Subject: Spring-rewind hose reel for service trucks and workshops

We equip service trucks and repair yards, and need a spring-rewind reel for air and water hose, about 1,500 a year. It bolts to a floor, a wall or a truck bed with M10 bolts, often out in the rain, and there is no electric power at the spot.

It must carry a full 100 ft (30 m) of the 3/4 in hose we stock: 29 mm outside, 300 psi (20.7 bar), smallest bend radius 125 mm, male 3/4 NPT ends. Our flexible supply line also ends in a male 3/4-14 NPT. No part of the passage may be tighter than a 12 mm bore.

One person works it from the far end of the hose. The hose must stay out when wanted, with a holding place in every metre, and come home without a walk back to the reel. A straight pull should never need more than 200 N. An empty hose should return by itself over concrete. Expect a dozen pulls a shift, in any direction, and up to 400 N downward where the hose leaves the reel.

Without hose it must fit a locker 700 mm high, 750 mm long and 600 mm wide, and weigh no more than 65 kg, as two people lift it in. Our fitters must be able to change a worn spring without handling a loose one.

We assume your works and usual subcontractors cover machining, forging, presswork, sheet metal, tube bending, castings, extrusions, plastics, rubber, welding, heat treatment, galvanising, plating and paint, besides the trade catalogues.

## Design

**What the hose asks of the spool**

The hose fixes most sizes. Its 125 mm bend radius, taken to the hose's middle, calls for a drum of at least 221 mm. I take 267 mm, which puts the first layer's centre at 148 mm and leaves a margin for the tighter bend at the outlet. With 191 mm between the discs, each layer advances 5.5 turns. Five layers hold 32 m, of which 31 m pays out in 24 turns. The top layer ends at 279 mm radius, so a 610 mm disc stands 25.6 mm above it.

A narrow coil of 3.5 turns a layer needs seven layers and a 727 mm disc, which is over the 700 mm height by itself. A coil that uses the full 600 mm width saves only one layer, and the hose must sweep about 235 mm across its exit instead of 160 mm. The middle course wins.

**Torque and the place of the spring**

I choose a bought spiral spring, strip 1.25 x 63.5 mm and 30 m long, giving 13.5 N m at home and 24 N m with the hose out. The pull at the reel is 13.5/0.265 = 51 N at home and 24/0.148 = 162 N at full reach. Seal drag should add about 15 N.

Putting the spring inside the drum would save width. But 30 m of strip in a 264 mm bore gives only about 19 turns, and I need 29: five of pre-wind and 24 of work. In a separate case of 193 mm inside radius it gives about 37. The case goes outside one panel. Spring, arbor, case and cover form a closed cartridge that slides onto the axle's key and bolts on by two ears, so fitters never meet a loose spring.

The strip is worked hard: 24,000/(63.5 x 1.25²/6) = 1,450 MPa. It must be hardened strip, and its life needs proof.

**A frame with two sides**

Spool and full hose weigh about 40 kg. On a single side arm this hangs 160 mm out and puts 63 N m into one sheet. Two panels with a bearing each avoid that and leave one side for the motor and the other for the swivel and latch.

Panels, foot rails and cross members are all folded from 2.66 mm mild steel, about 15 kg together. In 5 mm plate they would weigh 13 kg more and break the mass limit. Both panels carry every hole, so one piece serves both sides. The foot rails have three 11 mm holes each for the M10 bolts.

The discs set the frame's length. In a frame of 628 mm their rims would pass 4.3 mm from the top supports, which is a pinch point. At 672 mm the gap is √(324.7² + 64²) - 305 = 26 mm, against the 25 mm ISO 13854 asks for a finger; the 0.9 mm to spare must cover the discs' run-out. Over the floor the rims pass at only 317 - 305 = 12 mm, which needs a guard or proof that no hand gets there.

**Holding the hose from 30 m away**

A ratchet with a hand release at the reel means a walk back. Instead, a cast-iron ring on the spool has two arcs of five teeth with gaps between, and a bronze pawl on the frame can swing both ways. As the hose comes out, the pawl clicks over the teeth. When the user eases off, a steep face meets it. A further pull brings a gap, where a small spring centres the pawl; the teeth then tip it the other way and the hose runs home.

The pawl reaches 43 mm from its pin. From pin to tooth root is 30 mm, so it cannot swing through over the teeth; from pin to gap floor is 48 mm, so there it can. Latched, it carries 24 N m/0.073 m = 330 N. A 6.35 mm plate spreads this into the panel. The ring is bolted through the disc into a hub flange welded to the axle.

**Getting fluid into a turning drum**

The supply enters the side of a brass swivel body on a stainless stem. An end-on inlet would push on the swivel's retainer with 2.07 MPa x 707 mm² = 1.5 kN. With equal O-rings on both sides of a side port, the thrust on the body cancels. The 3 mm rings work in a 2.5 mm gap, a squeeze of 16.7%.

From the stem the fluid passes the axle's 20 mm bore, a welded riser, an elbow and a 45 degree swivel adapter. These stand at the drum's surface, where a spanner reaches. The hose then rises onto the drum at 136 mm radius. A band clamp 210 degrees round from the riser is meant to take the user's tug off the fitting. Its grip, and the hose's bend beside it at full reach, are to be worked out and tested.

**Where the hose leaves**

A plain eye would rub the hose at every sideways pull. Four stainless rollers of 25.4 mm frame an opening of 49 x 175 mm. They turn on acetal bushes and fixed pins held by four equal die-cast corner blocks. Under 400 N the long tube sees 400 x 172/4 over 670 mm³, or 26 MPa. A rubber stop, clamped to the hose in two halves, meets the rollers and ends the rewind.

**Making 1,500 a year**

- Frame sheet is laser cut and folded with one thickness and one bend radius, then powder coated. Holes stay clear of bends.
- Discs, case and cover are spun, which needs mandrels and no 610 mm press tool. They must be round, with generous corners. The discs get a ring rib and a rolled rim.
- The drum is laser cut, rolled and seam welded. Its slot is open to one end, so that it slides over the finished outlet.
- Axle and riser are turned and milled from weldable steel, welded together with the hub flanges, and zinc plated.
- The lock ring is sand cast and machined, with draft and fillets. The pawl is lost-wax cast and reamed, and its spring is coiled from stainless wire.
- Arbor, pawl pin, posts, studs and swivel are machined from stock bar. Rollers and their pins are sawn and tumbled.
- Ears, hub flanges and latch plate are laser cut from 6.35 mm plate.
- Roller blocks are die cast, bushes injection moulded and stop halves compression moulded, all cored to moderate walls.

Bought parts are the power spring, size 206 flange bearings, pipe fittings, hose and its ends, hose clamp, key, O-rings, circlip, label and fasteners.

**Order of assembly**

1. Weld riser and hub flanges to the axle, rails to the panels, and ears and studs to the case; then finish them.
2. Fit elbow and adapter, then the back disc with the lock ring. Slide on the drum and close it with the front disc and four tie rods.
3. Fit bearings, latch plate, pawl and its spring to the panels. Join the panels round the spool with the cross members and the roller guide, then lock the bearings on the axle with their set screws.
4. Screw on the swivel. Connect, clamp, wind and tie the hose.
5. Close the spring cartridge on the bench, slide it onto the key and bolt it down.
6. Pre-wind five turns, lead the hose out and clamp on the stop. Test for leaks, latching and full return.

**Check against the request**

- Hose: length met, as 32 m is carried and 31 m pays out. Bend radius met on the drum, at 136 mm to the hose's middle. A hard sideways or downward pull can bend the hose tighter over a 25.4 mm roller, which is to be tested. That misses the 125 mm, so the exit needs rows of rollers on arcs of at least 125 - 14.5 = 110.5 mm radius; their fit in the locker and within the 65 kg has to be worked out.
- Connections: met at the supply, as the swivel has a 3/4-14 NPT socket. The adapter's nut takes the hose's male end, but seals on a 30 degree seat inside it, which isn't in the model yet. Do your hose ends have one?
- Passage: met. The tightest hole is 15 mm, and the ring-shaped room round the stem offers two ways of 99 mm² each, against 113 mm² for a 12 mm bore.
- Size without hose: met in height, at 622 mm, and in width, at 524.5 mm over swivel and dome nuts. The length is 704 mm, which leaves 46 mm for the rows of rollers to stand further out: to be checked.
- Mass: to be checked with the rows of rollers. It is just under 61 kg without hose, which leaves 4 kg for the added rollers and their holders.
- Holding place in every metre: met. The longest stretch without one is 135 degrees, or 0.62 m on the top layer.
- Pull: missed with the whole hose laid out on concrete. At the reel it is 162 N from the spring and about 177 N with estimated seal drag, to be tested under pressure. Dragging the hose adds up to 82 N empty or 134 N full of water, which makes about 260 or 310 N against 200 N. No spring cures this: to bring the empty hose home it must pull 82 + 15 = 97 N, and drawing out a full one then takes 97 + 15 + 134 = 246 N. Which should give way at full reach, the 200 N or the unaided return?
- Return over concrete: to be tested. An empty hose drags about 82 N at a friction of 0.6, against some 147 N available at full reach. Full of water it drags about 134 N, too close to count on, and walking it back would miss your request. May a full hose be drained first?
- 400 N at the exit: the tube sees 26 MPa, and a pin with all the load on one bush at most 400 x 17.6/49.1 = 143 MPa, against a yield of about 205 MPa; the complete guide is to be load tested.
- 20.7 bar, a dozen pulls a shift, and rain: to be tested.
- Mounting and spring change: the feet have six holes for M10 bolts, but their strength on a wall or a moving truck has to be worked out. The spring change is met, with a closed cartridge, which comes off once the five turns of pre-wind are let off.

Weak spots, which stay open:

- A 30 mm hose would leave only 20.6 mm of disc above the coil.
- The outlet stands up to 10 mm above the first layer at one place, where the hose's wear is to be tested.
- The tie rods' ends pass the pawl's tail by 3.8 mm, or 2.8 mm if a rod's spare length all stands on that side.
- If a rewind is halted and the hose pulled again, the pawl can wedge over less than one degree in each half turn. Easing back frees it, but the ends of the tooth arcs must be reshaped to prevent it.
- The latch mounting should first yield at about 4 kN, an estimate that a snatch test must confirm. Over one tooth the spool can gather 24 N m x 0.262 = 6.3 J, which takes 3.1 mm of give if the force rises evenly to 4 kN; whether the mounting has that must be calculated first.
- Only the supply line keeps the swivel body from turning; a stay to the panel should be added.
- Water runs through zinc-plated steel, so corrosion in the axle needs watching, and a change to stainless steel for axle and riser must be settled before release.

The model that follows still has the four straight rollers. They must be changed before I release it, and I need your answer on the pull before the spring is ordered.

design.py (build123d, millimetres) builds the pieces and their assembly, and ends with product, the parts list, where each made piece names the folder of its shop programs. Its other words: bodies: what moves as one, the first standing still; joins: how the copies of a body hold; joints: a tree, each at 0 in the pose drawn; holds_by: the pair that keeps a setting, or hand, or load; flexible: thin and springy; stops: copies that meet at the end of a range; couples: gears, screws, belts and cables; followers: pushed along until they touch; springs: their two ends; cables: drawn only; order: each copy with the way it comes from, and how far; show: about six seconds of the product at work; stands: false if it is held, hung or bolted down; mounted: what a wall, door or bench holds; in_place: wound, tied or threaded where it sits; yearly: how many are made in a year; spec: the ratings, loads, sizes and flows of such a product. Part 1 of 2:

FILE: design.py
"""Spring-rewind hose reel in a box frame, for 30 m of 3/4 in hose at 20.7 bar."""
from math import acos, atan2, cos, degrees, hypot, radians, sin, sqrt

from build123d import *


# Frame: 12 gauge steel, one bend radius
LENGTH, HEIGHT, AXLE_Z = 672, 381, 317  # the length leaves a finger's 25 between the disc rims and the top supports
WIDTH = 320  # over the panels
SHEET, BEND_R = 2.66, 2.7
BEND_OUT = SHEET + BEND_R
FLANGE, TOP_FLANGE = 28, 15  # the top one leaves a finger's 25 to the lock ring
CORNER_RELIEF = 0.5  # open corners between the flanges
FOOT_W, FOOT_H, FOOT_HOLE, FOOT_PITCH, FOOT_HOLE_Y = 35, 24, 11, 284, 21
SPOTS, SPOT_PITCH, SPOT_Z, SPOT_D, SPOT_DEEP = 13, 50, 16, 6, 0.25  # spot welds along the foot rail
TOP_LEG, TOP_DROP, TOP_BOLT_Z = 14, 30, 366
BOTTOM_Z, BOTTOM_BOLT_PITCH = 31, 26
BOTTOM_H, BOTTOM_LEG = 58, 20  # channel inside the flanges
BOLT_Y = WIDTH / 2 - 17
M6_HOLE, M10_HOLE, FRAME_HOLE, WASHER_T = 6.6, 11, 7, 1.6

# Roller guide
GUIDE_Z, PLATE_H = 91, 128
PLATE_LEG, PLATE_FOLD = 18, 252  # stiffening edges
ROLLER_D, ROLLER_Z, ROLLER_UP = 25.4, 37, 8
ROLLER_Y, ROLLER_BORE, ROLLER_ROOM = 100, 22.2, 23
BLOCK, BLOCK_H, BLOCK_R = 28, 21, 6
BLOCK_WALL, BLOCK_BOSS, BLOCK_DRAFT, BLOCK_TAP, BLOCK_DRILL = 3.5, 10, 2.5, 15, 17.5  # cored from below
PIN_D, PIN_HOLE, PIN_SHORT_OF = 7.938, 8.1, 5.7
BUSH_FLANGE, BUSH_L, BUSH_SEAT, BUSH_BORE, BUSH_FIT, BUSH_PLAY = 3, 12, 5, 8.2, 0.25, 0.5
PLATE_BOLT_PITCH = 2 * (GUIDE_Z - BOTTOM_Z) - BOTTOM_BOLT_PITCH
ROLLER_X = -LENGTH / 2 - SHEET - ROLLER_UP

# Spool
DISC_D, DISC_T, RIM_D = 610, 1.52, 11
RIB_AT, RIB_R, RIB_FOOT, RIB_ARC = 222, 8.5, 3.5, 65
DRUM_D, DRUM_W = 267, 191
SLOT_AT, SLOT_ARC, SLOT_W, SLOT_R = -40, 104, 62, 8  # the drum's slot for the outlet, open to one end
TAB_W, TAB_H, TAB_R, TAB_ANGLES = 5.5, 3, (DRUM_D - DISC_T) / 2, (70, 180, 290)  # the drum's tabs set it in the discs
TIE_R, TIE_L, TIE_ANGLES = 128, 210, (60, 145, 215, 300)  # clear of the slot, and short enough to pass the pawl's tail
HUB_D, HUB_T, HUB_BOLTS = 100, 6.35, (66, 38)  # an oblong pattern, which indexes the lock ring
HUB_BORE, HUB_SEAT = 32, 31.7  # hub flanges, discs and lock ring are centred on the axle
SPOOL_TURN = 135  # where key and riser point with the hose home
NPT_D, NPT_TAPER, NPT_PITCH, NPT_L, NPT_IN = 26.67, 1 / 16, 1.814, 17, 13  # 3/4-14 NPT, ASME B1.20.1; bought sockets and ends are drawn parallel
NPT_TIP, NPT_DEEP = 26.03, 0.8 * NPT_PITCH  # its major diameter at the pipe's end, and its depth
AXLE_D, AXLE_FRONT, AXLE_BACK = 34.925, -232, 210
NOSE_D, NOSE_PITCH, NOSE_L, NOSE_LAND = 27, 1.5, 13, 2  # M27x1.5 for the swivel, with an O-ring behind it
AXLE_BORE, AXLE_BORE_L, AXLE_PORT, PORT_D = 20, 158, 18, 16
KEYED_BORE, SEAT_D = 30, 29.94  # bearings and arbor slide on
KEY_W, KEY_H, KEY_L, KEY_DEEP, KEYWAY_TO = 8, 5, 25, 3.1, 17.1  # low key DIN 6885-3
KEY_FLOOR = SEAT_D / 2 - KEY_DEEP
RISER_D, RISER_WALL, RISER_FROM, RISER_NOSE, RISER_THREAD = 26.9, 4, 12, 22, 15  # heavy 3/4 in pipe
ELBOW_AT, ELBOW_LEG, ELBOW_D, SOCKET_L = 148, 33, 37, 16  # level with the hose's first layer, where a spanner reaches
UNION_ANGLE, UNION_LEG, UNION_SEAT, UNION_HEX, UNION_NUT = 45, 35, 26, 31.75, 18  # its swivel nut takes the hose's end

# Pressed-steel flange bearing SBPF206
BEARING_D, BEARING_T, BEARING_BOLT_R, BEARING_HOLE = 113, 5.2, 45, 71
RING_D, RING_BACK, RING_FRONT, RING_SCREW, RING_SCREW_AT = 40, 8, 22, 17, (30, 270)
BEARING_YS = (-WIDTH / 2 + SHEET + BEARING_T / 2, WIDTH / 2 + BEARING_T / 2)

# Latch
LOCK_T, LOCK_HUB_D, LOCK_H, LOCK_DRAFT = 12, 94, 22, 1.5
LOCK_Y = DRUM_W / 2 + DISC_T + LOCK_H
GAP_R, ROOT_R, TIP_R = 62, 80, 88
TEETH, TOOTH_ARC, TOOTH_LAND, TEETH_FROM = 5, 15, 2, 68  # a gap faces the pawl with the hose home, and from its last turn until it hangs on the clamp
PAWL_AT, PAWL_T, PAWL_EYE_R, PAWL_BORE = 110, 10, 12, 12  # below the axle
PAWL_L, PAWL_TIP_R, PAWL_TAIL, TAIL_R = 40, 3, 24, 7
LATCH_AT, LATCH_L, LATCH_W, LATCH_T, LATCH_BOLTS = 131, 122, 132, 6.35, (88, 110)  # the plate that spreads the pawl's blow into the panel
PIVOT_HEX, PIVOT_COLLAR, PIVOT_PILOT, PIVOT_THREAD, CLIP_D, CLIP_T = 28.575, 32, 6, 18, 9, 1.1
POST_AT, POST_HEX, POST_COLLAR, POST_THREAD, POST_NECK = 180, 11.112, 3, 9, 4
PIVOT_D, CLIP_AT, CLIP_GROOVE = PAWL_BORE - 0.08, PIVOT_COLLAR + PAWL_T + 0.4, CLIP_T + 0.05
POST_D, NECK_W, NECK_AT = 7.6, 2, PIVOT_COLLAR / 2 - 1
PIVOT_TOP, POST_TOP = CLIP_AT + 4, NECK_AT + 4
PAWL_SPRING_D, PAWL_WIRE, PAWL_SPRING_FREE = 9, 1, 43
PAWL_SPRING_L = POST_AT - PAWL_AT - PAWL_TAIL + POST_NECK + PAWL_WIRE
LATCH_Y = WIDTH / 2 - SHEET - LATCH_T
PAWL_Y, HOOK_Y = LATCH_Y - PIVOT_COLLAR - 0.2, LATCH_Y - PIVOT_COLLAR / 2

# Spring motor
CASE_R, CASE_T, CASE_CORNER = 193, 1.9, 7
CASE_H = 67
CASE_BORE = 45  # closed by the arbor's neck
COVER_T, COVER_R, COVER_LIP, COVER_CORNER, COVER_HOLE = 1.52, 196, 12, 3.1, 8
COVER_AT = CASE_H + COVER_CORNER
STUD_D, STUD_FROM, STUD_THREAD = 9.525, 10, 9.5
STUD_R = CASE_R - STUD_D / 2
EAR_T, EAR_H, EAR_L, EAR_X, EAR_BOLT_X, EAR_BOLT_PITCH = 6.35, 66, 68, 184, 208, 38
CASE_Y = -WIDTH / 2 - EAR_T
STRIP_T, STRIP_W, STRIP_FROM = 1.25, 63.5, 3  # power spring
OPEN_TURNS, PACKED_TURNS, PACKED_PITCH, HOOK_ARC, TAB_L = 6, 27, 1.7, 125, 5
ARBOR_D, ARBOR_NECK, ARBOR_LEAD, ARBOR_PLAY = 63.5, 41, 1, 0.5  # shut in between the case's floor and the cover
ARBOR_NOSE, ARBOR_FLOOR, ARBOR_RAMP = 5, 21, 12
ARBOR_FROM, ARBOR_L = CASE_T + ARBOR_PLAY, COVER_AT - CASE_T - 2 * ARBOR_PLAY
ARBOR_Y, STRIP_Y = CASE_Y - ARBOR_FROM, CASE_Y - STRIP_FROM

# Swivel
STEM_HEX, STEM_NUT, STEM_D, STEM_NECK, CROSS_D = 34.925, 32, 29.92, 22, 15
MOUTH_L, MOUTH_LEAD, STEM_THREAD_TO, STEM_CORE, STEM_CORE_L = 9, 1, 24, 25.4, 27.5
INLET_MOUTH, INLET_DEEP, INLET_THREAD = 26.42, 1.3, 16  # 3/4-14 NPT socket: major diameter at its mouth, depth and length of its thread
INLET_END, INLET_CORE, INLET_CORE_L = INLET_MOUTH - INLET_THREAD * NPT_TAPER, 22.5, 21  # cut to the taper, and drawn parallel at its small end
BODY_L, BODY_W, BODY_H, BODY_BORE, BODY_MOUTH, BODY_LEAD = 48, 38.1, 63.5, 30, 31.4, 1.5
RELIEF_D, RELIEF_RAMP = 33, 3  # the O-rings pass the port without touching its edge
SEAL_D, SEAL_CORD, SEAL_GROOVE, SEAL_PITCH, NECK_L = 25, 3, 4, 30, 18
CIRCLIP_D, CIRCLIP_T, CIRCLIP_GROOVE, BODY_PLAY = 28.6, 1.5, 1.6, 0.2  # DIN 471 30x1.5
NOSE_Y = AXLE_BACK - NOSE_L
STEM_Y, NOSE_SEAL_Y = NOSE_Y - MOUTH_L, NOSE_Y - NOSE_LAND - SEAL_GROOVE / 2
PORT_AT = STEM_NUT + BODY_PLAY + BODY_L / 2
CIRCLIP_AT = STEM_NUT + BODY_L + 2 * BODY_PLAY
STEM_L = CIRCLIP_AT + 4.5
STEM_GROOVES = {  # place, width, diameter
    "inner O-ring groove": (PORT_AT - SEAL_PITCH / 2, SEAL_GROOVE, SEAL_D), "neck under the inlet": (PORT_AT, NECK_L, STEM_NECK),
    "outer O-ring groove": (PORT_AT + SEAL_PITCH / 2, SEAL_GROOVE, SEAL_D), "circlip groove": (CIRCLIP_AT + CIRCLIP_GROOVE / 2, CIRCLIP_GROOVE, CIRCLIP_D)}

# Hose and stop
HOSE_D, HOSE_BORE = 29, 19
TURNS, LAYER_TURNS, FIRST_TURN, WRAP, LEAVES_AT = 24, 5.5, 0.75, HOSE_D + 0.2, -95  # the coil
COIL_R = (DRUM_D + HOSE_D) / 2 + 0.1
RISER_Y = (LAYER_TURNS / 2 - FIRST_TURN) * WRAP
SIDESTEP = 0.85  # pitches by which the first turn moves over to pass the outlet
CLAMP_AT, CLAMP_W, CLAMP_T, CLAMP_BORE, CLAMP_SLOT = 210, 12, 0.7, 28.2, (14, 3)  # degrees from the riser; its band goes through the drum
FITTING_HEX, FITTING_COLLAR, FERRULE_D, FERRULE_L = 34, 5, 35, 27
STOP_D, STOP_T, STOP_EDGE, STOP_SCREW_Z, STOP_POCKET = 106, 42, 18, 33, 13
STOP_BORE, STOP_GAP, STOP_SEAT, STOP_CORE, STOP_CORE_L, STOP_CORE_H, STOP_RIB = 28.2, 1.5, 20, 9, 38, 38, 8
LEAD_TILT, LEAD_BEND_R, LEAD_ANGLE, LEAD_INSIDE = 2, 215, 21, 70
LABEL_AT, LABEL_ANGLE = 164, 225

BASE = (Align.CENTER, Align.CENTER, Align.MIN)
HANG = (Align.CENTER, Align.CENTER, Align.MAX)


def polar(r, angle):
    return r * cos(radians(angle)), r * sin(radians(angle))


def folded(*corners):
    """Section of frame sheet, from the square corners of its middle line."""
    points, radius = [Vector(corner) for corner in corners], BEND_R + SHEET / 2
    with BuildSketch() as section:
        with BuildLine():
            start = points[0]
            for before, corner, after in zip(points, points[1:], points[2:]):
                leg = Line(start, corner + (before - corner).normalized() * radius)
                start = corner + (after - corner).normalized() * radius
                TangentArc(leg @ 1, start, tangent=leg % 1)
            Line(start, points[-1])
        trace(line_width=SHEET)
    return section.sketch


def turned(*corners):
    """A solid about z, from the (r, z) corners of its half section."""
    with BuildPart() as body:
        with BuildSketch(Plane.XZ):
            Polygon(*corners, align=None)
        revolve(axis=Axis.Z)
    return body.part


def stud_end(d, pitch, length):
    """Corners of a thread that hangs from z = 0, with its chamfer and its relief."""
    core, relief = d / 2 - 0.75 * pitch, 1.6 * pitch
    return [(0, -length), (core, -length), (d / 2, 0.75 * pitch - length), (d / 2, -relief), (core, -relief), (core, 0)]


def hexagon(flats, height):
    """Hexagon bar on z = 0, its corners chamfered at 30 degrees."""
    r, corner = flats / 2, flats / 10
    with BuildPart() as bar:
        with BuildSketch():
            RegularPolygon(r, 6, major_radius=False)
        extrude(amount=height)
        add(turned((0, 0), (r, 0), (r + corner, corner * 0.58), (r + corner, height - corner * 0.58), (r, height), (0, height)), mode=Mode.INTERSECT)
    return bar.part


def spun(face_line, thickness, side):
    """A shell about z, from the line that lies on the mandrel."""
    with BuildPart() as shell:
        with BuildSketch(Plane.XZ):
            add(Face(face_line.offset_2d(thickness, side=side, closed=True)))
        revolve(axis=Axis.Z)
    return shell.part


# Frame

FLANGE_HOLE_ZS = (BOTTOM_Z - BOTTOM_BOLT_PITCH / 2, BOTTOM_Z + BOTTOM_BOLT_PITCH / 2, GUIDE_Z + PLATE_BOLT_PITCH / 2, TOP_BOLT_Z)


def panel_holes():
    """Holes about the axle. Both panels have all of them, so that one piece serves both sides."""
    with BuildSketch() as holes:
        Circle(BEARING_HOLE / 2)
        with PolarLocations(BEARING_BOLT_R, 3, 270):
            Circle(M10_HOLE / 2)
        with Locations((0, -PAWL_AT)):
            Circle(M10_HOLE / 2)
        with Locations((0, -POST_AT)):
            Circle(FRAME_HOLE / 2)
        with Locations((0, -LATCH_AT)), GridLocations(*LATCH_BOLTS[::-1], 2, 2):
            Circle(FRAME_HOLE / 2)
        with GridLocations(2 * EAR_BOLT_X, EAR_BOLT_PITCH, 2, 2):
            Circle(FRAME_HOLE / 2)
    return holes.sketch


def make_side_panel():
    mid, end = SHEET / 2, (LENGTH - SHEET) / 2
    with BuildPart() as panel:
        extrude(folded((-end, FLANGE), (-end, mid), (end, mid), (end, FLANGE)), HEIGHT - BEND_OUT - CORNER_RELIEF, dir=(0, 0, 1))
        extrude(Plane.YZ * folded((mid, AXLE_Z), (mid, HEIGHT - mid), (TOP_FLANGE, HEIGHT - mid)), LENGTH / 2 - BEND_OUT - CORNER_RELIEF, both=True)
        extrude(Plane.XZ * Pos(0, AXLE_Z) * panel_holes(), SHEET, both=True, mode=Mode.SUBTRACT)
        with BuildSketch(Plane.YZ), Locations([(WIDTH / 2 - BOLT_Y, z) for z in FLANGE_HOLE_ZS]):
            Circle(FRAME_HOLE / 2)
        extrude(amount=LENGTH, both=True, mode=Mode.SUBTRACT)
    return panel.part


def make_foot_rail():
    mid = SHEET / 2
    with BuildPart() as rail:
        extrude(Plane.YZ * folded((-FOOT_W, mid), (-mid, mid), (-mid, FOOT_H)), LENGTH / 2, both=True)
        with Locations((0, -FOOT_HOLE_Y)), GridLocations(FOOT_PITCH, 0, 3, 1):
            Hole(FOOT_HOLE / 2)
        with BuildSketch(Plane.XZ.offset(SHEET)), Locations((0, SPOT_Z)), GridLocations(SPOT_PITCH, 0, SPOTS, 1):
            Circle(SPOT_D / 2)
        extrude(amount=-SPOT_DEEP, mode=Mode.SUBTRACT)
    return rail.part


def make_top_support():
    """Lies over the panels' corners; the origin is its inside corner."""
    mid = SHEET / 2
    with BuildPart() as support:
        extrude(Plane.XZ * folded((SHEET - TOP_LEG, mid), (mid, mid), (mid, SHEET - TOP_DROP)), WIDTH / 2, both=True)
        with Locations(Plane.YZ), Locations((0, TOP_BOLT_Z - HEIGHT)), GridLocations(2 * BOLT_Y, 0, 2, 1):
            Hole(FRAME_HOLE / 2)
    return support.part


def channel(height, leg, length):
    """Its back lies on x = 0, and its legs point to -x."""
    mid, top = SHEET / 2, (height - SHEET) / 2
    return extrude(Plane.XZ * folded((-leg, top), (-mid, top), (-mid, -top), (-leg, -top)), length / 2, both=True, mode=Mode.PRIVATE)


BOTTOM_L = WIDTH - 2 * BEND_OUT - 1


def make_bottom_support():
    with BuildPart() as support:
        add(channel(BOTTOM_H, BOTTOM_LEG, BOTTOM_L))
        with Locations(Plane.YZ), GridLocations(2 * BOLT_Y, BOTTOM_BOLT_PITCH, 2, 2):
            Hole(FRAME_HOLE / 2)
    return support.part


def plate_web():
    """The guide plate's face, with its window, its holes and a relief at each end of the folds."""
    with BuildSketch() as web:
        RectangleRounded(WIDTH, PLATE_H, 3)
        with GridLocations(0, PLATE_H, 1, 2):
            Rectangle(PLATE_FOLD, 2 * BEND_OUT, mode=Mode.SUBTRACT)
        with GridLocations(PLATE_FOLD + 3, PLATE_H, 2, 2):
            SlotOverall(2 * BEND_OUT + 7, 3, rotation=90, mode=Mode.SUBTRACT)
        with GridLocations(2 * BOLT_Y, PLATE_BOLT_PITCH, 2, 2):
            Circle(FRAME_HOLE / 2, mode=Mode.SUBTRACT)
        RectangleRounded(2 * ROLLER_Y - BLOCK + 2, 2 * ROLLER_Z + ROLLER_ROOM, 1.5, mode=Mode.SUBTRACT)
        RectangleRounded(2 * ROLLER_Y + ROLLER_ROOM, 2 * ROLLER_Z - BLOCK + 2, 1.5, mode=Mode.SUBTRACT)
        with GridLocations(2 * ROLLER_Y, 2 * ROLLER_Z, 2, 2):
            Circle(M6_HOLE / 2, mode=Mode.SUBTRACT)
    return web.sketch


def make_guide_plate():
    with BuildPart() as plate:
        add(channel(PLATE_H, PLATE_LEG, PLATE_FOLD))
        Box(4 * SHEET, WIDTH, PLATE_H - 2 * BEND_OUT, mode=Mode.SUBTRACT)
        extrude(Plane.YZ * plate_web(), SHEET, dir=(-1, 0, 0))
    return plate.part


# Roller guide

def block_casting():
    with BuildPart() as casting:
        with BuildSketch():
            RectangleRounded(BLOCK, BLOCK, BLOCK_R + 1)
        extrude(amount=BLOCK_H, taper=BLOCK_DRAFT)
        fillet(casting.edges().group_by(Axis.Z)[-1], BLOCK_R)
        with BuildPart(mode=Mode.SUBTRACT) as core:
            with BuildSketch():
                RectangleRounded(BLOCK - 2 * BLOCK_WALL, BLOCK - 2 * BLOCK_WALL, BLOCK_R + 1 - BLOCK_WALL)
            extrude(amount=BLOCK_H - BLOCK_WALL, taper=BLOCK_DRAFT)
            Cone(BLOCK_BOSS / 2, BLOCK_BOSS / 2 + 0.9, BLOCK_H, align=BASE, mode=Mode.SUBTRACT)
            fillet(core.edges().group_by(Axis.Z)[-1], 1.2)
        Cone(2.3, 1.6, BLOCK_TAP - 1, align=BASE, mode=Mode.SUBTRACT)
    return casting.part


def make_roller_block():
    """Holds a pin toward +x and one toward +y, so that one piece serves all four corners."""
    with BuildPart() as block:
        add(block_casting())
        Cylinder(3, BLOCK_TAP, align=BASE, mode=Mode.SUBTRACT)
        add(drilled(5, BLOCK_DRILL), mode=Mode.SUBTRACT)
        for side in (Plane.YZ, Plane.ZX):
            with Locations((0, 0, ROLLER_UP)), Locations(side.offset(PIN_SHORT_OF)):
                Cylinder(PIN_HOLE / 2, BLOCK, align=BASE, mode=Mode.SUBTRACT)
    return block.part


def roller_length(half_span):
    return 2 * half_span - BLOCK - 2 * (BUSH_FLANGE + BUSH_PLAY)


def make_roller(half_span):
    with BuildPart() as roller:
        Cylinder(ROLLER_D / 2, roller_length(half_span))
        Hole(ROLLER_BORE / 2)
    return roller.part


def make_roller_pin(half_span):
    with BuildPart() as pin:
        Cylinder(PIN_D / 2, 2 * (half_span - PIN_SHORT_OF))
    return pin.part


def make_roller_bush():
    """Slips into the tube, and is shut in between it and the block. A ring-shaped core keeps the walls even."""
    bore, seat, flange, end = BUSH_BORE / 2, (ROLLER_BORE - BUSH_FIT) / 2, ROLLER_D / 2, BUSH_FLANGE - BUSH_L
    with BuildPart() as bush:
        add(turned((bore, BUSH_FLANGE), (flange - 0.05, BUSH_FLANGE), (flange, 0), (seat, 0), (seat, -BUSH_SEAT), (seat - 0.3, end),
                   (seat - 2, end), (seat - 2.3, 0.5), (bore + 2.3, 0.5), (bore + 2, end), (bore + 0.12, end)))
        fillet(bush.edges().filter_by_position(Axis.Z, 0.4, 0.6).filter_by(GeomType.CIRCLE), 0.8)
    return bush.part


# Spool: z points to the motor, and x is the way of the riser and the key, or of the drum's slot

def disc_line():
    """The disc's outer face: flat, ring rib, flat, rolled rim."""
    curl = RIM_D / 2 - DISC_T
    rim = DISC_D / 2 - RIM_D / 2
    with BuildLine() as line:
        run = Line((HUB_BORE / 2, 0), (RIB_AT - polar(RIB_R + RIB_FOOT, RIB_ARC)[1], 0))
        for radius, angle in ((RIB_FOOT, RIB_ARC), (RIB_R, -2 * RIB_ARC), (RIB_FOOT, RIB_ARC)):
            run = JernArc(run @ 1, run % 1, radius, angle)
        Line(run @ 1, (rim, 0))
        CenterArc((rim, curl), curl, -90, 270)
    return line.wire()


HUB_HOLES = [tuple(at.position)[:2] for at in GridLocations(*HUB_BOLTS, 2, 2)]
DISC_HOLES = [*HUB_HOLES, *[polar(TIE_R, angle) for angle in TIE_ANGLES], *[polar(TAB_R, angle) for angle in TAB_ANGLES]]


def make_disc():
    with BuildPart() as disc:
        add(spun(disc_line(), DISC_T, Side.RIGHT))
        with Locations(DISC_HOLES):
            Hole(M6_HOLE / 2)
    return disc.part

CLAMP_SLOTS = [side * (CLAMP_BORE + CLAMP_SLOT[1]) / 2 - RISER_Y for side in (-1, 1)]

def make_drum():
    """The seam and the middle of the slot lie toward +x. The slot's open end lets the drum slide over the finished outlet."""
    with BuildPart() as drum:
        Cylinder(DRUM_D / 2, DRUM_W)
        with Locations([Rot(0, 0, angle) * Pos(TAB_R, 0) for angle in TAB_ANGLES]):
            Box(3 * DISC_T, TAB_W, DRUM_W + 2 * TAB_H)
        add(Pos(0, 0, -DRUM_W) * make_ring(DRUM_D - 2 * DISC_T, DRUM_D, 2 * DRUM_W), mode=Mode.INTERSECT)
        with BuildSketch(Plane.XY.offset(SLOT_W - DRUM_W / 2)):
            Polygon((0, 0), polar(DRUM_D, -SLOT_ARC / 2), polar(DRUM_D, SLOT_ARC / 2), align=None)
        extrude(amount=-DRUM_W, mode=Mode.SUBTRACT)
        fillet(drum.edges().filter_by(lambda edge: edge.length < 2 * DISC_T and edge.center().X > polar(TAB_R, SLOT_ARC / 2 + 1)[0]), SLOT_R)
        with Locations([Rot(0, 0, -CLAMP_AT - SLOT_AT) * Pos(TAB_R, 0, z) for z in CLAMP_SLOTS]):
            Box(3 * DISC_T, *CLAMP_SLOT, mode=Mode.SUBTRACT)
    return drum.part


def make_hub_flange():
    with BuildPart() as hub:
        Cylinder(HUB_D / 2, HUB_T, align=BASE)
        Hole(HUB_BORE / 2)
        with Locations(HUB_HOLES):
            Hole(3)
    return hub.part


KEY_Y, HUB_Y = ARBOR_Y - ARBOR_L / 2, DRUM_W / 2 - HUB_T
FRONT_SHOULDER, BACK_SHOULDER = BEARING_YS[0] + RING_FRONT, LOCK_Y + 2


def drilled(d, depth):
    """What a 140 degree drill takes out, upward from z = 0."""
    return turned((0, 0), (d / 2, 0), (d / 2, depth), (0, depth + d / 2 * 0.364))


def make_axle():
    """The hub flanges are welded against its shoulders, from the inside."""
    seat, hub, nose = SEAT_D / 2, HUB_SEAT / 2, [(r, z - NOSE_Y) for r, z in reversed(stud_end(NOSE_D, NOSE_PITCH, NOSE_L))]
    with BuildPart() as axle:
        add(turned((0, -AXLE_FRONT), (seat - 1, -AXLE_FRONT), (seat, -AXLE_FRONT - 1), (seat, -FRONT_SHOULDER), (hub, -FRONT_SHOULDER), (hub, HUB_Y), (AXLE_D / 2, HUB_Y),
                   (AXLE_D / 2, -HUB_Y), (hub, -HUB_Y), (hub, -BACK_SHOULDER), (seat, -BACK_SHOULDER), (seat, 0.4 - NOSE_Y), (seat - 0.4, -NOSE_Y), *nose))
        add(Pos(0, 0, -NOSE_SEAL_Y - SEAL_GROOVE / 2) * make_ring(SEAL_D, AXLE_D, SEAL_GROOVE), mode=Mode.SUBTRACT)
        add(Pos(0, 0, -AXLE_BACK) * drilled(AXLE_BORE, AXLE_BORE_L), mode=Mode.SUBTRACT)
        with BuildSketch(Plane.YZ), Locations((0, -RISER_Y)):
            Circle(AXLE_PORT / 2)
        extrude(amount=AXLE_D, mode=Mode.SUBTRACT)
        with BuildSketch(Plane.YZ.offset(KEY_FLOOR)), Locations((0, -KEY_Y)):
            SlotOverall(KEY_L, KEY_W, rotation=90)
        extrude(amount=KEY_H, mode=Mode.SUBTRACT)
    return axle.part


RISER_TO, RISER_CONE = ELBOW_AT - ELBOW_LEG + NPT_IN, (NPT_D - NPT_TIP) / NPT_TAPER


def make_riser():
    """Stands along z, and is coped to the axle, which lies along x."""
    bore, shoulder = RISER_D / 2 - RISER_WALL, RISER_TO - RISER_NOSE
    with BuildPart() as riser:
        add(turned((bore, RISER_FROM), (RISER_D / 2, RISER_FROM), (RISER_D / 2, shoulder), (NPT_D / 2, shoulder),
                   (NPT_D / 2, RISER_TO - RISER_CONE), (NPT_TIP / 2 + 1.5 * NPT_TAPER / 2, RISER_TO - 1.5), (NPT_TIP / 2 - 1.5, RISER_TO), (bore, RISER_TO)))
        Cylinder(AXLE_D / 2, AXLE_D, rotation=(0, 90, 0), mode=Mode.SUBTRACT)
    return riser.part


# Latch

def lock_casting(stock=0):
    """Two arcs of teeth to latch on, and two gaps in which the pawl turns over. Each arc ends in a step, off which the pawl snaps. Greased."""
    with BuildPart() as casting:
        with BuildSketch() as outline:
            Circle(GAP_R)
            for first in (TEETH_FROM, TEETH_FROM + 180):
                ends = [first + TOOTH_ARC * (k + 1) for k in range(TEETH)]
                teeth = [polar(r, end - back) for end in ends for r, back in ((TIP_R, TOOTH_LAND), (TIP_R, 0), (ROOT_R, 0))]
                Polygon((0, 0), polar(ROOT_R, first), *teeth[:-1], align=None)
            fillet(outline.vertices(), 1.5)
        extrude(amount=LOCK_T)
        draft(casting.faces().filter_by(Plane.XY, reverse=True), Plane.XY, LOCK_DRAFT)
        Cone(LOCK_HUB_D / 2 + 1, LOCK_HUB_D / 2, LOCK_H + stock, align=BASE)
        fillet(casting.edges().filter_by_position(Axis.Z, LOCK_T, LOCK_T).filter_by(lambda e: e.is_closed), 4)
    return casting.part


def make_lock_ring():
    """Bolted through the disc to the hub flange, so that the latch's blow passes no key."""
    with BuildPart() as ring:
        add(lock_casting())
        Hole(HUB_BORE / 2)
        with Locations(HUB_HOLES):
            Hole(M6_HOLE / 2)
    return ring.part


LATCH_TAPS = [(POST_AT, 0), *[(LATCH_AT + at.position.X, at.position.Y) for at in GridLocations(*LATCH_BOLTS, 2, 2)]]


def latch_outline():
    with BuildSketch() as outline, Locations((LATCH_AT, 0)):
        RectangleRounded(LATCH_L, LATCH_W, 8)
    return outline.sketch


def make_latch_plate():
    """The axle lies at the origin. The pawl's pin has its pilot in a reamed hole."""
    with BuildPart() as plate:
        extrude(latch_outline(), LATCH_T)
        with Locations((PAWL_AT, 0)):
            Hole(PAWL_BORE / 2)
        with Locations(LATCH_TAPS):
            Hole(3)
    return plate.part


def pawl_casting():
    """The tip points to -x. Teeth tip it one way to latch and the other way to rewind; the tail's spring centres it."""
    with BuildPart() as casting:
        with BuildSketch():
            Circle(PAWL_EYE_R)
            for reach, end_r in ((-PAWL_L, PAWL_TIP_R), (PAWL_TAIL, TAIL_R)):
                side = degrees(acos((PAWL_EYE_R - end_r) / reach))
                (x0, y0), (x1, y1) = polar(PAWL_EYE_R, side), polar(end_r, side)
                Polygon((x0, y0), (x0, -y0), (reach + x1, -y1), (reach + x1, y1), align=None)
                with Locations((reach, 0)):
                    Circle(end_r)
        extrude(amount=PAWL_T)
    return casting.part


def make_pawl():
    with BuildPart() as pawl:
        add(pawl_casting())
        Hole(PAWL_BORE / 2)
        with Locations((PAWL_TAIL, 0)):
            Hole(3)
    return pawl.part


def make_pawl_pin():
    r, groove = PIVOT_D / 2, CLIP_AT + CLIP_GROOVE
    stud = [(x, z - PIVOT_PILOT) for x, z in stud_end(10, 1.5, PIVOT_THREAD)]
    with BuildPart() as pin:
        add(turned(*stud, (r - 0.5, -PIVOT_PILOT), (r, 0.5 - PIVOT_PILOT), (r, CLIP_AT), (CLIP_D / 2, CLIP_AT), (CLIP_D / 2, groove), (r, groove),
                   (r, PIVOT_TOP - 0.5), (r - 0.5, PIVOT_TOP), (0, PIVOT_TOP)))
        add(hexagon(PIVOT_HEX, PIVOT_COLLAR))
    return pin.part


def make_spring_post():
    r, head = POST_D / 2, NECK_AT + NECK_W
    with BuildPart() as post:
        add(turned(*stud_end(6, 1, POST_THREAD), (r, 0), (r, NECK_AT), (POST_NECK / 2, NECK_AT), (POST_NECK / 2, head), (r, head),
                   (r, POST_TOP - 0.5), (r - 0.5, POST_TOP), (0, POST_TOP)))
        add(hexagon(POST_HEX, POST_COLLAR))
    return post.part


def make_pawl_spring():
    """An open hook at each end lies in a post's neck."""
    r = (PAWL_SPRING_D - PAWL_WIRE) / 2
    with BuildPart() as spring:
        with Locations((0, 0, PAWL_SPRING_L / 2)):
            Cylinder(PAWL_SPRING_D / 2, PAWL_SPRING_L - 4 * r + 3 * PAWL_WIRE)
            Hole(PAWL_SPRING_D / 2 - PAWL_WIRE - 0.5)
        with Locations((0, 0, r), (0, 0, PAWL_SPRING_L - r)):
            Torus(r, PAWL_WIRE / 2, rotation=(90, 0, 0))
        Box(2 * PAWL_SPRING_D, 2 * PAWL_SPRING_D, PAWL_SPRING_L, align=BASE, mode=Mode.INTERSECT)
    return spring.part


# Spring motor

def pan_line(hole, radius, depth, corner):
    """The inside of a spun pan, whose floor lies on z = 0."""
    with BuildLine() as line:
        FilletPolyline((hole / 2, 0), (radius, 0), (radius, depth), radius=corner)
    return line.wire()


CASE_PAN, COVER_PAN = (CASE_BORE, CASE_R, CASE_H - CASE_T, CASE_CORNER), (COVER_HOLE, COVER_R, COVER_LIP, COVER_CORNER)


def make_spring_case():
    return spun(pan_line(*CASE_PAN), CASE_T, Side.RIGHT)


def make_cover():
    with BuildPart() as cover:
        add(spun(pan_line(*COVER_PAN), COVER_T, Side.RIGHT))
        with PolarLocations(STUD_R, 4, 45):
            Hole(FRAME_HOLE / 2)
    return cover.part


def make_case_stud():
    r, length = STUD_D / 2, COVER_AT - STUD_FROM
    return turned(*stud_end(6, 1, STUD_THREAD), (r - 0.7, 0), (r, 0.7), (r, length), (0, length))


def make_ear():
    """Fits either way round. Its three edges under the case are fillet welded to the floor."""
    with BuildPart() as ear:
        with BuildSketch(), Locations((EAR_X, 0)):
            RectangleRounded(EAR_L, EAR_H, 2)
            with GridLocations(2 * (EAR_BOLT_X - EAR_X), EAR_BOLT_PITCH, 2, 2):
                Circle(FRAME_HOLE / 2, mode=Mode.SUBTRACT)
        extrude(amount=EAR_T)
    return ear.part


NOSE_X, RAMP_X = ARBOR_D / 2 - ARBOR_NOSE, ARBOR_FLOOR - ARBOR_RAMP
RAMP_Y = sqrt(ARBOR_D**2 / 4 - RAMP_X**2)


def make_arbor():
    """Opposite the key lies the nose that draws the spring's hook. Turned backward, the ramp behind it lifts the hook, and the arbor runs free."""
    bore, neck = KEYED_BORE / 2, ARBOR_NECK / 2
    with BuildPart() as arbor:
        add(turned((bore, ARBOR_LEAD - ARBOR_FROM), (bore + ARBOR_LEAD, -ARBOR_FROM), (neck, -ARBOR_FROM), (neck, 0), (ARBOR_D / 2, 0), (ARBOR_D / 2, ARBOR_L), (bore, ARBOR_L)))
        with BuildSketch():
            Rectangle(ARBOR_D, ARBOR_D, align=(Align.MAX, Align.MIN))
            with Locations((-ARBOR_FLOOR, RAMP_Y)):
                RectangleRounded(ARBOR_D, ARBOR_D, ARBOR_RAMP, align=(Align.MIN, Align.MAX), mode=Mode.SUBTRACT)
            with Locations((-RAMP_X, 0)):
                Rectangle(ARBOR_D, ARBOR_D, align=(Align.MIN, Align.MIN), mode=Mode.SUBTRACT)
            SlotOverall(ARBOR_D, 2 * ARBOR_NOSE, mode=Mode.SUBTRACT)
        extrude(amount=ARBOR_L, both=True, mode=Mode.SUBTRACT)
        Box(KEYWAY_TO, KEY_W, 3 * ARBOR_L, align=(Align.MIN, Align.CENTER, Align.CENTER), mode=Mode.SUBTRACT)
    return arbor.part


INNER_HOOK, OUTER_HOOK = ARBOR_NOSE + STRIP_T / 2, (STUD_D + STRIP_T) / 2 + 0.04


def spring_bends():
    """(radius, angle) of each bend of the strip, from the arbor's hook out to the stud's."""
    first, last = NOSE_X + INNER_HOOK, STUD_R - OUTER_HOOK
    pack = last - PACKED_TURNS * PACKED_PITCH
    radii = [first * (pack / first) ** (k / OPEN_TURNS / 2) for k in range(2 * OPEN_TURNS)]
    radii += [pack + k * PACKED_PITCH / 2 for k in range(2 * PACKED_TURNS + 1)]
    return [(INNER_HOOK, 90), *[((a + b) / 2, 180) for a, b in zip(radii, radii[1:])], (OUTER_HOOK, -HOOK_ARC)]


def make_power_spring():
    """With the hose home: pre-wound, most of the strip still packed against the studs."""
    with BuildLine() as path:
        strip = Line((NOSE_X - TAB_L, -INNER_HOOK), (NOSE_X, -INNER_HOOK))
        for radius, angle in spring_bends():
            strip = JernArc(strip @ 1, strip % 1, radius, angle)
    with BuildPart() as spring:
        with BuildSketch(Plane.YZ.offset(NOSE_X - TAB_L)), Locations((-INNER_HOOK, STRIP_W / 2)):
            Rectangle(STRIP_T, STRIP_W)
        sweep(path=path.wire())
    return spring.part


# Swivel

def make_swivel_stem():
    """Its mouth closes over the axle's O-ring, and the mouth's floor is screwed against the axle's shoulder."""
    r, mouth = STEM_D / 2, BODY_BORE / 2
    with BuildPart() as stem:
        add(turned((0, STEM_NUT), (r, STEM_NUT), (r, STEM_L - 0.5), (r - 0.5, STEM_L), (0, STEM_L)))
        for z, width, d in STEM_GROOVES.values():
            add(Pos(0, 0, z - width / 2) * make_ring(d, STEM_HEX, width), mode=Mode.SUBTRACT)
        add(hexagon(STEM_HEX, STEM_NUT))
        add(turned((0, 0), (mouth + MOUTH_LEAD, 0), (mouth, MOUTH_LEAD), (mouth, MOUTH_L), (NOSE_D / 2, MOUTH_L), (NOSE_D / 2, STEM_THREAD_TO), (0, STEM_THREAD_TO)), mode=Mode.SUBTRACT)
        add([drilled(STEM_CORE, STEM_CORE_L), drilled(PORT_D, PORT_AT + PORT_D / 2)], mode=Mode.SUBTRACT)
        with Locations(Plane.YZ), Locations((0, PORT_AT)):
            Hole(CROSS_D / 2)
    return stem.part


INLET_X = BODY_H - BODY_W / 2
HALF_BORE = [(RELIEF_D, NECK_L / 2), (BODY_BORE, NECK_L / 2 + RELIEF_RAMP), (BODY_BORE, BODY_L / 2 - BODY_LEAD), (BODY_MOUTH, BODY_L / 2)]  # diameter, z


def make_swivel_body():
    """Its bore has a lead-in at each end, and a ramped relief at the port."""
    with BuildPart() as body:
        with Locations((INLET_X - BODY_H / 2, 0)):
            Box(BODY_H, BODY_W, BODY_L)
        add(turned((0, -BODY_L / 2), *[(d / 2, -z) for d, z in reversed(HALF_BORE)], *[(d / 2, z) for d, z in HALF_BORE], (0, BODY_L / 2)), mode=Mode.SUBTRACT)
        with Locations(Location(Plane.YZ.offset(INLET_X)) * Rot(180, 0, 0)):
            Cylinder(INLET_END / 2, INLET_THREAD, align=BASE, mode=Mode.SUBTRACT)
            add([drilled(INLET_CORE, INLET_CORE_L), drilled(PORT_D, INLET_X)], mode=Mode.SUBTRACT)
    return body.part


# Hose stop

def make_stop_half():
    """The hose runs along x. Each half takes one screw's head and one plain nut, so both are alike. 90 Shore A."""
    with BuildPart() as half:
        Cylinder(STOP_D / 2, STOP_T, rotation=(0, 90, 0))
        fillet(half.edges().filter_by(GeomType.CIRCLE), STOP_EDGE)
        Cylinder(STOP_BORE / 2, STOP_T, rotation=(0, 90, 0), mode=Mode.SUBTRACT)
        split(bisect_by=Plane.XY.offset(STOP_GAP / 2))
        with GridLocations(0, 2 * STOP_SCREW_Z, 1, 2):
            Hole(M6_HOLE / 2)
        with BuildSketch(Plane.XY.offset(STOP_SEAT)):
            with Locations((0, STOP_SCREW_Z)):
                Circle(STOP_POCKET / 2)
            with Locations((0, -STOP_SCREW_Z)):
                RegularPolygon(5.1, 6, major_radius=False, rotation=30)
        extrude(amount=STOP_D, mode=Mode.SUBTRACT)
        with BuildSketch(), GridLocations(STOP_CORE + STOP_RIB, 0, 2, 1):  # cores
            SlotOverall(STOP_CORE_L, STOP_CORE, rotation=90)
        extrude(amount=STOP_CORE_H, mode=Mode.SUBTRACT)
    return half.part


# Bought parts

def make_bolt(length):
    with BuildPart() as bolt:
        add(hexagon(10, 4))
        Cylinder(3, length, align=HANG)
        chamfer(bolt.edges().sort_by(Axis.Z)[0], 0.6)
    return bolt.part


def make_bearing_bolt():
    """A button head, which the spring case's floor clears."""
    with BuildPart() as bolt:
        add([make_screw(10, 25), turned((0, 0), (8.75, 0), (8.75, 0.8), (7.95, 2.2), (3.5, 5.5), (0, 5.5))])
    return bolt.part


def make_nut():
    with BuildPart() as nut:
        add(hexagon(10, 5.2))
        Hole(3)
    return nut.part


def make_lock_nut(d):
    flats, body, height = {6: (10, 5.2, 7), 10: (16, 8.4, 11.4)}[d]
    with BuildPart() as nut:
        add(hexagon(flats, body))
        with Locations((0, 0, body)):
            Cone(0.47 * flats, 0.4 * flats, height - body, align=BASE)
        Hole(d / 2)
    return nut.part


def make_dome_nut():
    with BuildPart() as nut:
        Cylinder(4.75, 12, align=BASE)
        fillet(nut.edges().sort_by(Axis.Z)[-1], 4.5)
        add(hexagon(10, 4.8))
        Cylinder(3, 7.2, align=BASE, mode=Mode.SUBTRACT)
    return nut.part


def make_screw(d, length, head_d=0, head_h=0):
    """Threaded rod, set screw or pan head screw."""
    with BuildPart() as screw:
        Cylinder(d / 2, length, align=HANG)
        chamfer(screw.edges().sort_by(Axis.Z)[0], 0.6)
        if head_d:
            Cylinder(head_d / 2, head_h, align=BASE)
            fillet(screw.edges().sort_by(Axis.Z)[-1], head_h / 2)
    return screw.part


def make_ring(bore, outside, thick, gap=0):
    """Washer, or retaining ring with its gap toward +x."""
    with BuildPart() as ring:
        Cylinder(outside / 2, thick, align=BASE)
        Hole(bore / 2)
        if gap:
            Box(outside, gap, thick, align=(Align.MIN, Align.CENTER, Align.MIN), mode=Mode.SUBTRACT)
    return ring.part


def make_key():
    with BuildPart() as key:
        with BuildSketch(Plane.YZ.offset(KEY_FLOOR)):
            SlotOverall(KEY_L, KEY_W, rotation=90)
        extrude(amount=KEY_H)
    return key.part


def make_bearing_ring():
    with BuildPart() as ring:
        add(turned((KEYED_BORE / 2, -RING_BACK), (RING_D / 2, -RING_BACK), (RING_D / 2, RING_FRONT), (KEYED_BORE / 2, RING_FRONT)))
        with Locations([Pos(0, 0, RING_SCREW) * Rot(0, 0, a) * Rot(0, 90, 0) for a in RING_SCREW_AT]):
            Cylinder(3, RING_D, align=BASE, mode=Mode.SUBTRACT)
    return ring.part


def make_bearing_housing():
    with BuildPart() as housing:
        Cylinder(BEARING_HOLE / 2 - 1.5, 19)
        fillet(housing.edges().filter_by(GeomType.CIRCLE), 5)
        Cylinder(BEARING_D / 2, BEARING_T)
        Hole(RING_D / 2 + 0.05)
        with PolarLocations(BEARING_BOLT_R, 3, 90):
            Hole(M10_HOLE / 2)
    return housing.part


def make_elbow():
    """Its sockets open toward -x and -y."""
    with BuildPart() as elbow:
        Sphere(ELBOW_D / 2 - 2)
        for socket in (Plane.YZ, Plane.ZX):
            with Locations(socket):
                add(turned((0, 0), (ELBOW_D / 2 - 2, 0), (ELBOW_D / 2 - 2, 8 - ELBOW_LEG), (ELBOW_D / 2, 7 - ELBOW_LEG), (ELBOW_D / 2, -ELBOW_LEG), (0, -ELBOW_LEG)))
        Sphere(11, mode=Mode.SUBTRACT)
        for socket in (Plane.YZ, Plane.ZX):
            with Locations(socket):
                add(turned((0, 0), (11, 0), (11, SOCKET_L - ELBOW_LEG), (NPT_D / 2, SOCKET_L - ELBOW_LEG), (NPT_D / 2, -ELBOW_LEG), (0, -ELBOW_LEG)), mode=Mode.SUBTRACT)
    return elbow.part

def make_hose_fitting():
    """Male end with its barb and crimped ferrule; the hose ends at z = 0 and comes from -z."""
    top, bore, ferrule = FITTING_COLLAR + NPT_L, PORT_D / 2, FERRULE_D / 2
    with BuildPart() as fitting:
        add(turned((bore, top), (NPT_D / 2 - 1.5, top), (NPT_D / 2, top - 1.5), (NPT_D / 2, 1), (ferrule - 3, 1), (ferrule - 2, -1),
                   (ferrule, -4), (ferrule, 9 - FERRULE_L), (ferrule - 1, 5 - FERRULE_L), (ferrule - 1, -FERRULE_L),
                   (HOSE_D / 2, -FERRULE_L), (HOSE_D / 2, 0), (HOSE_BORE / 2, 0), (HOSE_BORE / 2, -FERRULE_L), (bore, -FERRULE_L)))
        add(hexagon(FITTING_HEX, FITTING_COLLAR))
        Hole(bore)
    return fitting.part


def make_union():
    """The knee lies at the origin. The male leg points to +y, and the swivel nut is turned from -y toward -x."""
    r, bore = NPT_D / 2, PORT_D / 2
    male, female = Rot(-90, 0, 0), Rot(0, 0, -UNION_ANGLE) * Rot(90, 0, 0)
    with BuildPart() as union:
        Sphere(r + 1)
        add(male * turned((0, 0), (r, 0), (r, UNION_LEG - 1.5), (r - 1.5, UNION_LEG), (0, UNION_LEG)))
        add([female * Cylinder(r - 2, UNION_SEAT, align=BASE, mode=Mode.PRIVATE), female * Pos(0, 0, UNION_SEAT + NPT_IN - UNION_NUT) * hexagon(UNION_HEX, UNION_NUT)])
        add(female * turned((0, 0), (bore, 0), (bore, UNION_SEAT), (r, UNION_SEAT), (r, UNION_SEAT + NPT_IN), (0, UNION_SEAT + NPT_IN)), mode=Mode.SUBTRACT)
        add(male * Cylinder(bore, UNION_LEG, align=BASE, mode=Mode.PRIVATE), mode=Mode.SUBTRACT)
        Sphere(bore + 0.5, mode=Mode.SUBTRACT)
    return union.part


KNEE = Pos(ELBOW_AT, NPT_IN - ELBOW_LEG - UNION_LEG)
HOSE_END = KNEE * Rot(0, 0, -UNION_ANGLE) * Pos(0, -UNION_SEAT - NPT_L - FITTING_COLLAR)
MOUTH_OUT, MOUTH_ON, _ = (Rot(0, 0, UNION_ANGLE) * HOSE_END * Pos(0, -FERRULE_L)).position
RISE_R = (COIL_R**2 - MOUTH_ON**2 - MOUTH_OUT**2) / (2 * (COIL_R - MOUTH_OUT))  # 136, and the hose may be bent to 125
RISE_ARC = degrees(atan2(-MOUTH_ON, MOUTH_OUT - RISE_R))
TAIL_TO = CLAMP_AT + 5
COIL_TURNS = TURNS + (SPOOL_TURN - TAIL_TO - LEAVES_AT) / 360


def make_hose_tail():
    """The part that never leaves the drum: from the inner fitting, up onto the drum and round it through the clamp."""
    with BuildLine() as path:
        run = PolarLine(HOSE_END.position, FERRULE_L, -90 - UNION_ANGLE)
        for radius, angle in ((RISE_R, RISE_ARC), (COIL_R, TAIL_TO - UNION_ANGLE - RISE_ARC)):
            run = JernArc(run @ 1, run % 1, radius, -angle)
    with BuildPart() as tail:
        with BuildSketch(HOSE_END * Plane.XZ.location):
            Circle(HOSE_D / 2)
            Circle(HOSE_BORE / 2, mode=Mode.SUBTRACT)
        sweep(path=path.wire())
    return tail.part


def make_hose_clamp():
    """Its band goes over the hose, which lies along y, and under the drum's skin. The worm is at its side, with the head outward."""
    under = COIL_R - sqrt((DRUM_D / 2 - DISC_T) ** 2 - (CLAMP_W / 2) ** 2)
    with BuildPart() as clamp:
        with BuildSketch(Plane.XZ):
            for r, down, mode in ((CLAMP_BORE / 2 + CLAMP_T, under + CLAMP_T, Mode.ADD), (CLAMP_BORE / 2, under, Mode.SUBTRACT)):
                Circle(r, mode=mode)
                Rectangle(down, 2 * r, align=(Align.MAX, Align.CENTER), mode=mode)
        extrude(amount=CLAMP_W / 2, both=True)
        with Locations(Pos(-12, 0, -CLAMP_BORE / 2 - CLAMP_T - 4.7) * Rot(0, 90, 0)):
            add([make_ring(10 - 2 * CLAMP_T, 10, 20), Pos(0, 0, 20 - CLAMP_T) * make_ring(4, 10, CLAMP_T), Pos(0, 0, 20) * hexagon(7, 3)])
    return clamp.part


def coil_point(turns):
    """The wound hose's middle and its heading so many turns after the clamp: to and fro across the drum, one layer up at each disc."""
    layers, angle = (turns + FIRST_TURN + SIDESTEP * min(3 * turns, 1)) / LAYER_TURNS, -TAIL_TO - 360 * turns
    climbed = sum(min(max((layers - k) * LAYER_TURNS * 4 + 0.5, 0), 1) for k in range(1, 5))
    return (*polar(COIL_R + climbed * WRAP, angle), (0.5 - abs(layers % 2 - 1)) * LAYER_TURNS * WRAP), (*polar(1, angle - 90), 0)


def lead_path():
    """From inside the guide, through the stop at the origin, to the fitting."""
    with BuildLine(Plane.XZ) as path:
        Line((LEAD_INSIDE, 0), (6 - STOP_T / 2, 0))
        bend = JernArc((6 - STOP_T / 2, 0), (-1, 0), LEAD_BEND_R, -LEAD_ANGLE)
        PolarLine(bend @ 1, FERRULE_L, 180 - LEAD_ANGLE)
    return path.wire()


def make_hose_lead():
    with BuildPart() as lead:
        with BuildSketch(Plane.YZ.offset(LEAD_INSIDE)):
            Circle(HOSE_D / 2)
            Circle(HOSE_BORE / 2, mode=Mode.SUBTRACT)
        sweep(path=lead_path())
    return lead.part


def make_label():
    with BuildPart() as label:
        with BuildSketch():
            RectangleRounded(23, 19, 2)
        extrude(amount=0.2)
    return label.part


# Places

def front(y, turn=0):
    """On the axle at y, with z toward the motor side."""
    return Location(Plane((0, y, AXLE_Z), x_dir=(1, 0, 0), z_dir=(0, -1, 0))) * Rot(0, 0, turn)


def back(y, turn=0):
    return front(y, turn) * Rot(180, 0, 0)


STOP = Pos(ROLLER_X, 0, GUIDE_Z - ROLLER_Z) * Rot(0, LEAD_TILT, 0) * Pos(-(ROLLER_D + STOP_T) / 2, 0, (ROLLER_D + HOSE_D) / 2)
HOOKS = [(0, HOOK_Y, AXLE_Z - r) for r in (PAWL_AT + PAWL_TAIL - (POST_NECK + PAWL_WIRE) / 2, POST_AT + (POST_NECK + PAWL_WIRE) / 2)]


def circle(r, count, first=0):
    return PolarLocations(r, count, first).locations


if __name__ == "__main__":
    bolt, nut, washer, bolt10, nut10 = make_bolt(16), make_lock_nut(6), make_ring(6.4, 12, WASHER_T), make_bearing_bolt(), make_lock_nut(10)
    panel, rail, top, ear, stud = make_side_panel(), make_foot_rail(), make_top_support(), make_ear(), make_case_stud()
    disc, hub, housing, ring = make_disc(), make_hub_flange(), make_bearing_housing(), make_bearing_ring()
    block, bush, half, fitting, lead = make_roller_block(), make_roller_bush(), make_stop_half(), make_hose_fitting(), lead_path()
    sides, ends = [Rot(0, 0, a) * Pos(0, -WIDTH / 2, 0) for a in (0, 180)], (-1, 1)
    spool, drum, lock = front(0, SPOOL_TURN), front(0, SPOOL_TURN + SLOT_AT), front(LOCK_Y, SPOOL_TURN + SLOT_AT)
    spool_faces = [drum * Rot(a, 0, 0) * Pos(0, 0, DRUM_W / 2) for a in (0, 180)]
    ties, studs = [Pos(polar(TIE_R, angle)) for angle in TIE_ANGLES], [front(CASE_Y - COVER_AT) * at for at in circle(STUD_R, 4, 45)]
    outlet, stem, case, latch = spool * Pos(0, 0, -RISER_Y), back(STEM_Y, 270), front(CASE_Y), front(LATCH_Y, 270)
    frame_bolts = [Pos(end * (LENGTH / 2 + out), side * BOLT_Y, z) * Rot(0, 90 * end, 0) for end, out, z in (
        (-1, SHEET, TOP_BOLT_Z), (1, SHEET, TOP_BOLT_Z), (1, 0, FLANGE_HOLE_ZS[0]), (1, 0, FLANGE_HOLE_ZS[1]),
        (-1, SHEET, FLANGE_HOLE_ZS[1]), (-1, SHEET, FLANGE_HOLE_ZS[2])) for side in ends]
    bearing_bolts = [front(y - BEARING_T / 2 - SHEET) * at for y in BEARING_YS for at in circle(BEARING_BOLT_R, 3, 270)]
    ear_bolts = [case * at for at in GridLocations(2 * EAR_BOLT_X, EAR_BOLT_PITCH, 2, 2)]
    guide = Location(Plane((-LENGTH / 2 - SHEET, 0, GUIDE_Z), x_dir=(0, -1, 0), z_dir=(-1, 0, 0)))
    blocks = [guide * Pos(x * ROLLER_Y, y * ROLLER_Z) * Rot(0, 0, a) for x, y, a in ((-1, -1, 0), (1, -1, 90), (1, 1, 180), (-1, 1, 270))]
    longs = [Pos(ROLLER_X, 0, GUIDE_Z + end * ROLLER_Z) * Rot(90, 0, 0) for end in ends]
    shorts = [Pos(ROLLER_X, end * ROLLER_Y, GUIDE_Z) for end in ends]
    bushes = [at * Rot(a, 0, 0) * Pos(0, 0, roller_length(span) / 2) for places, span in ((longs, ROLLER_Y), (shorts, ROLLER_Z)) for at in places for a in (0, 180)]
    halves = [STOP * Rot(a, 0, 0) for a in (90, 270)]
    flip = Rot(180, 0, 0)
    assembly = Compound(children=[
        *[at * panel for at in sides],  # Side panel
        *[at * rail for at in sides],  # Foot rail
        *[Rot(0, 0, a) * Pos(LENGTH / 2, 0, HEIGHT) * top for a in (180, 0)],  # Top support
        Pos(LENGTH / 2 - SHEET, 0, BOTTOM_Z) * make_bottom_support(),  # Bottom support-1
        Pos(-LENGTH / 2 - SHEET, 0, GUIDE_Z) * Rot(0, 0, 180) * make_guide_plate(),  # Guide plate-1
        *[at * washer for at in frame_bolts],  # Frame washer
        *[at * Pos(0, 0, WASHER_T) * bolt for at in frame_bolts],  # Frame bolt
        *[at * Pos(0, 0, -2 * SHEET) * flip * nut for at in frame_bolts],  # Frame nut
        *[back(y) * housing for y in BEARING_YS],  # Bearing housing
        *[back(y) * ring for y in BEARING_YS],  # Bearing ring
        *[back(y + RING_SCREW, -a) * Rot(0, 90, 0) * Pos(0, 0, SEAT_D / 2 + 6) * make_screw(6, 6) for y in BEARING_YS for a in RING_SCREW_AT],  # Bearing set screw
        *[at * bolt10 for at in bearing_bolts],  # Bearing bolt
        *[at * Pos(0, 0, -SHEET - BEARING_T) * flip * nut10 for at in bearing_bolts],  # Bearing nut
        spool * make_axle(),  # Axle-1
        *[at * Pos(0, 0, -HUB_T) * hub for at in spool_faces],  # Hub flange
        outlet * Rot(0, 90, 0) * make_riser(),  # Riser-1
        outlet * Pos(ELBOW_AT, 0) * make_elbow(),  # Elbow-1
        outlet * KNEE * make_union(),  # Union-1
        drum * make_drum(),  # Drum-1
        *[at * Pos(0, 0, DISC_T) * disc for at in spool_faces],  # Disc
        *[spool_faces[0] * Pos(*at, DISC_T) * make_bolt(10) for at in HUB_HOLES],  # Hub bolt
        *[drum * at * Pos(0, 0, TIE_L / 2) * make_screw(6, TIE_L) for at in ties],  # Tie rod
        *[face * Pos(0, 0, DISC_T) * at * nut for face in spool_faces for at in ties],  # Tie nut
        front(KEY_Y, SPOOL_TURN) * make_key(),  # Key-1
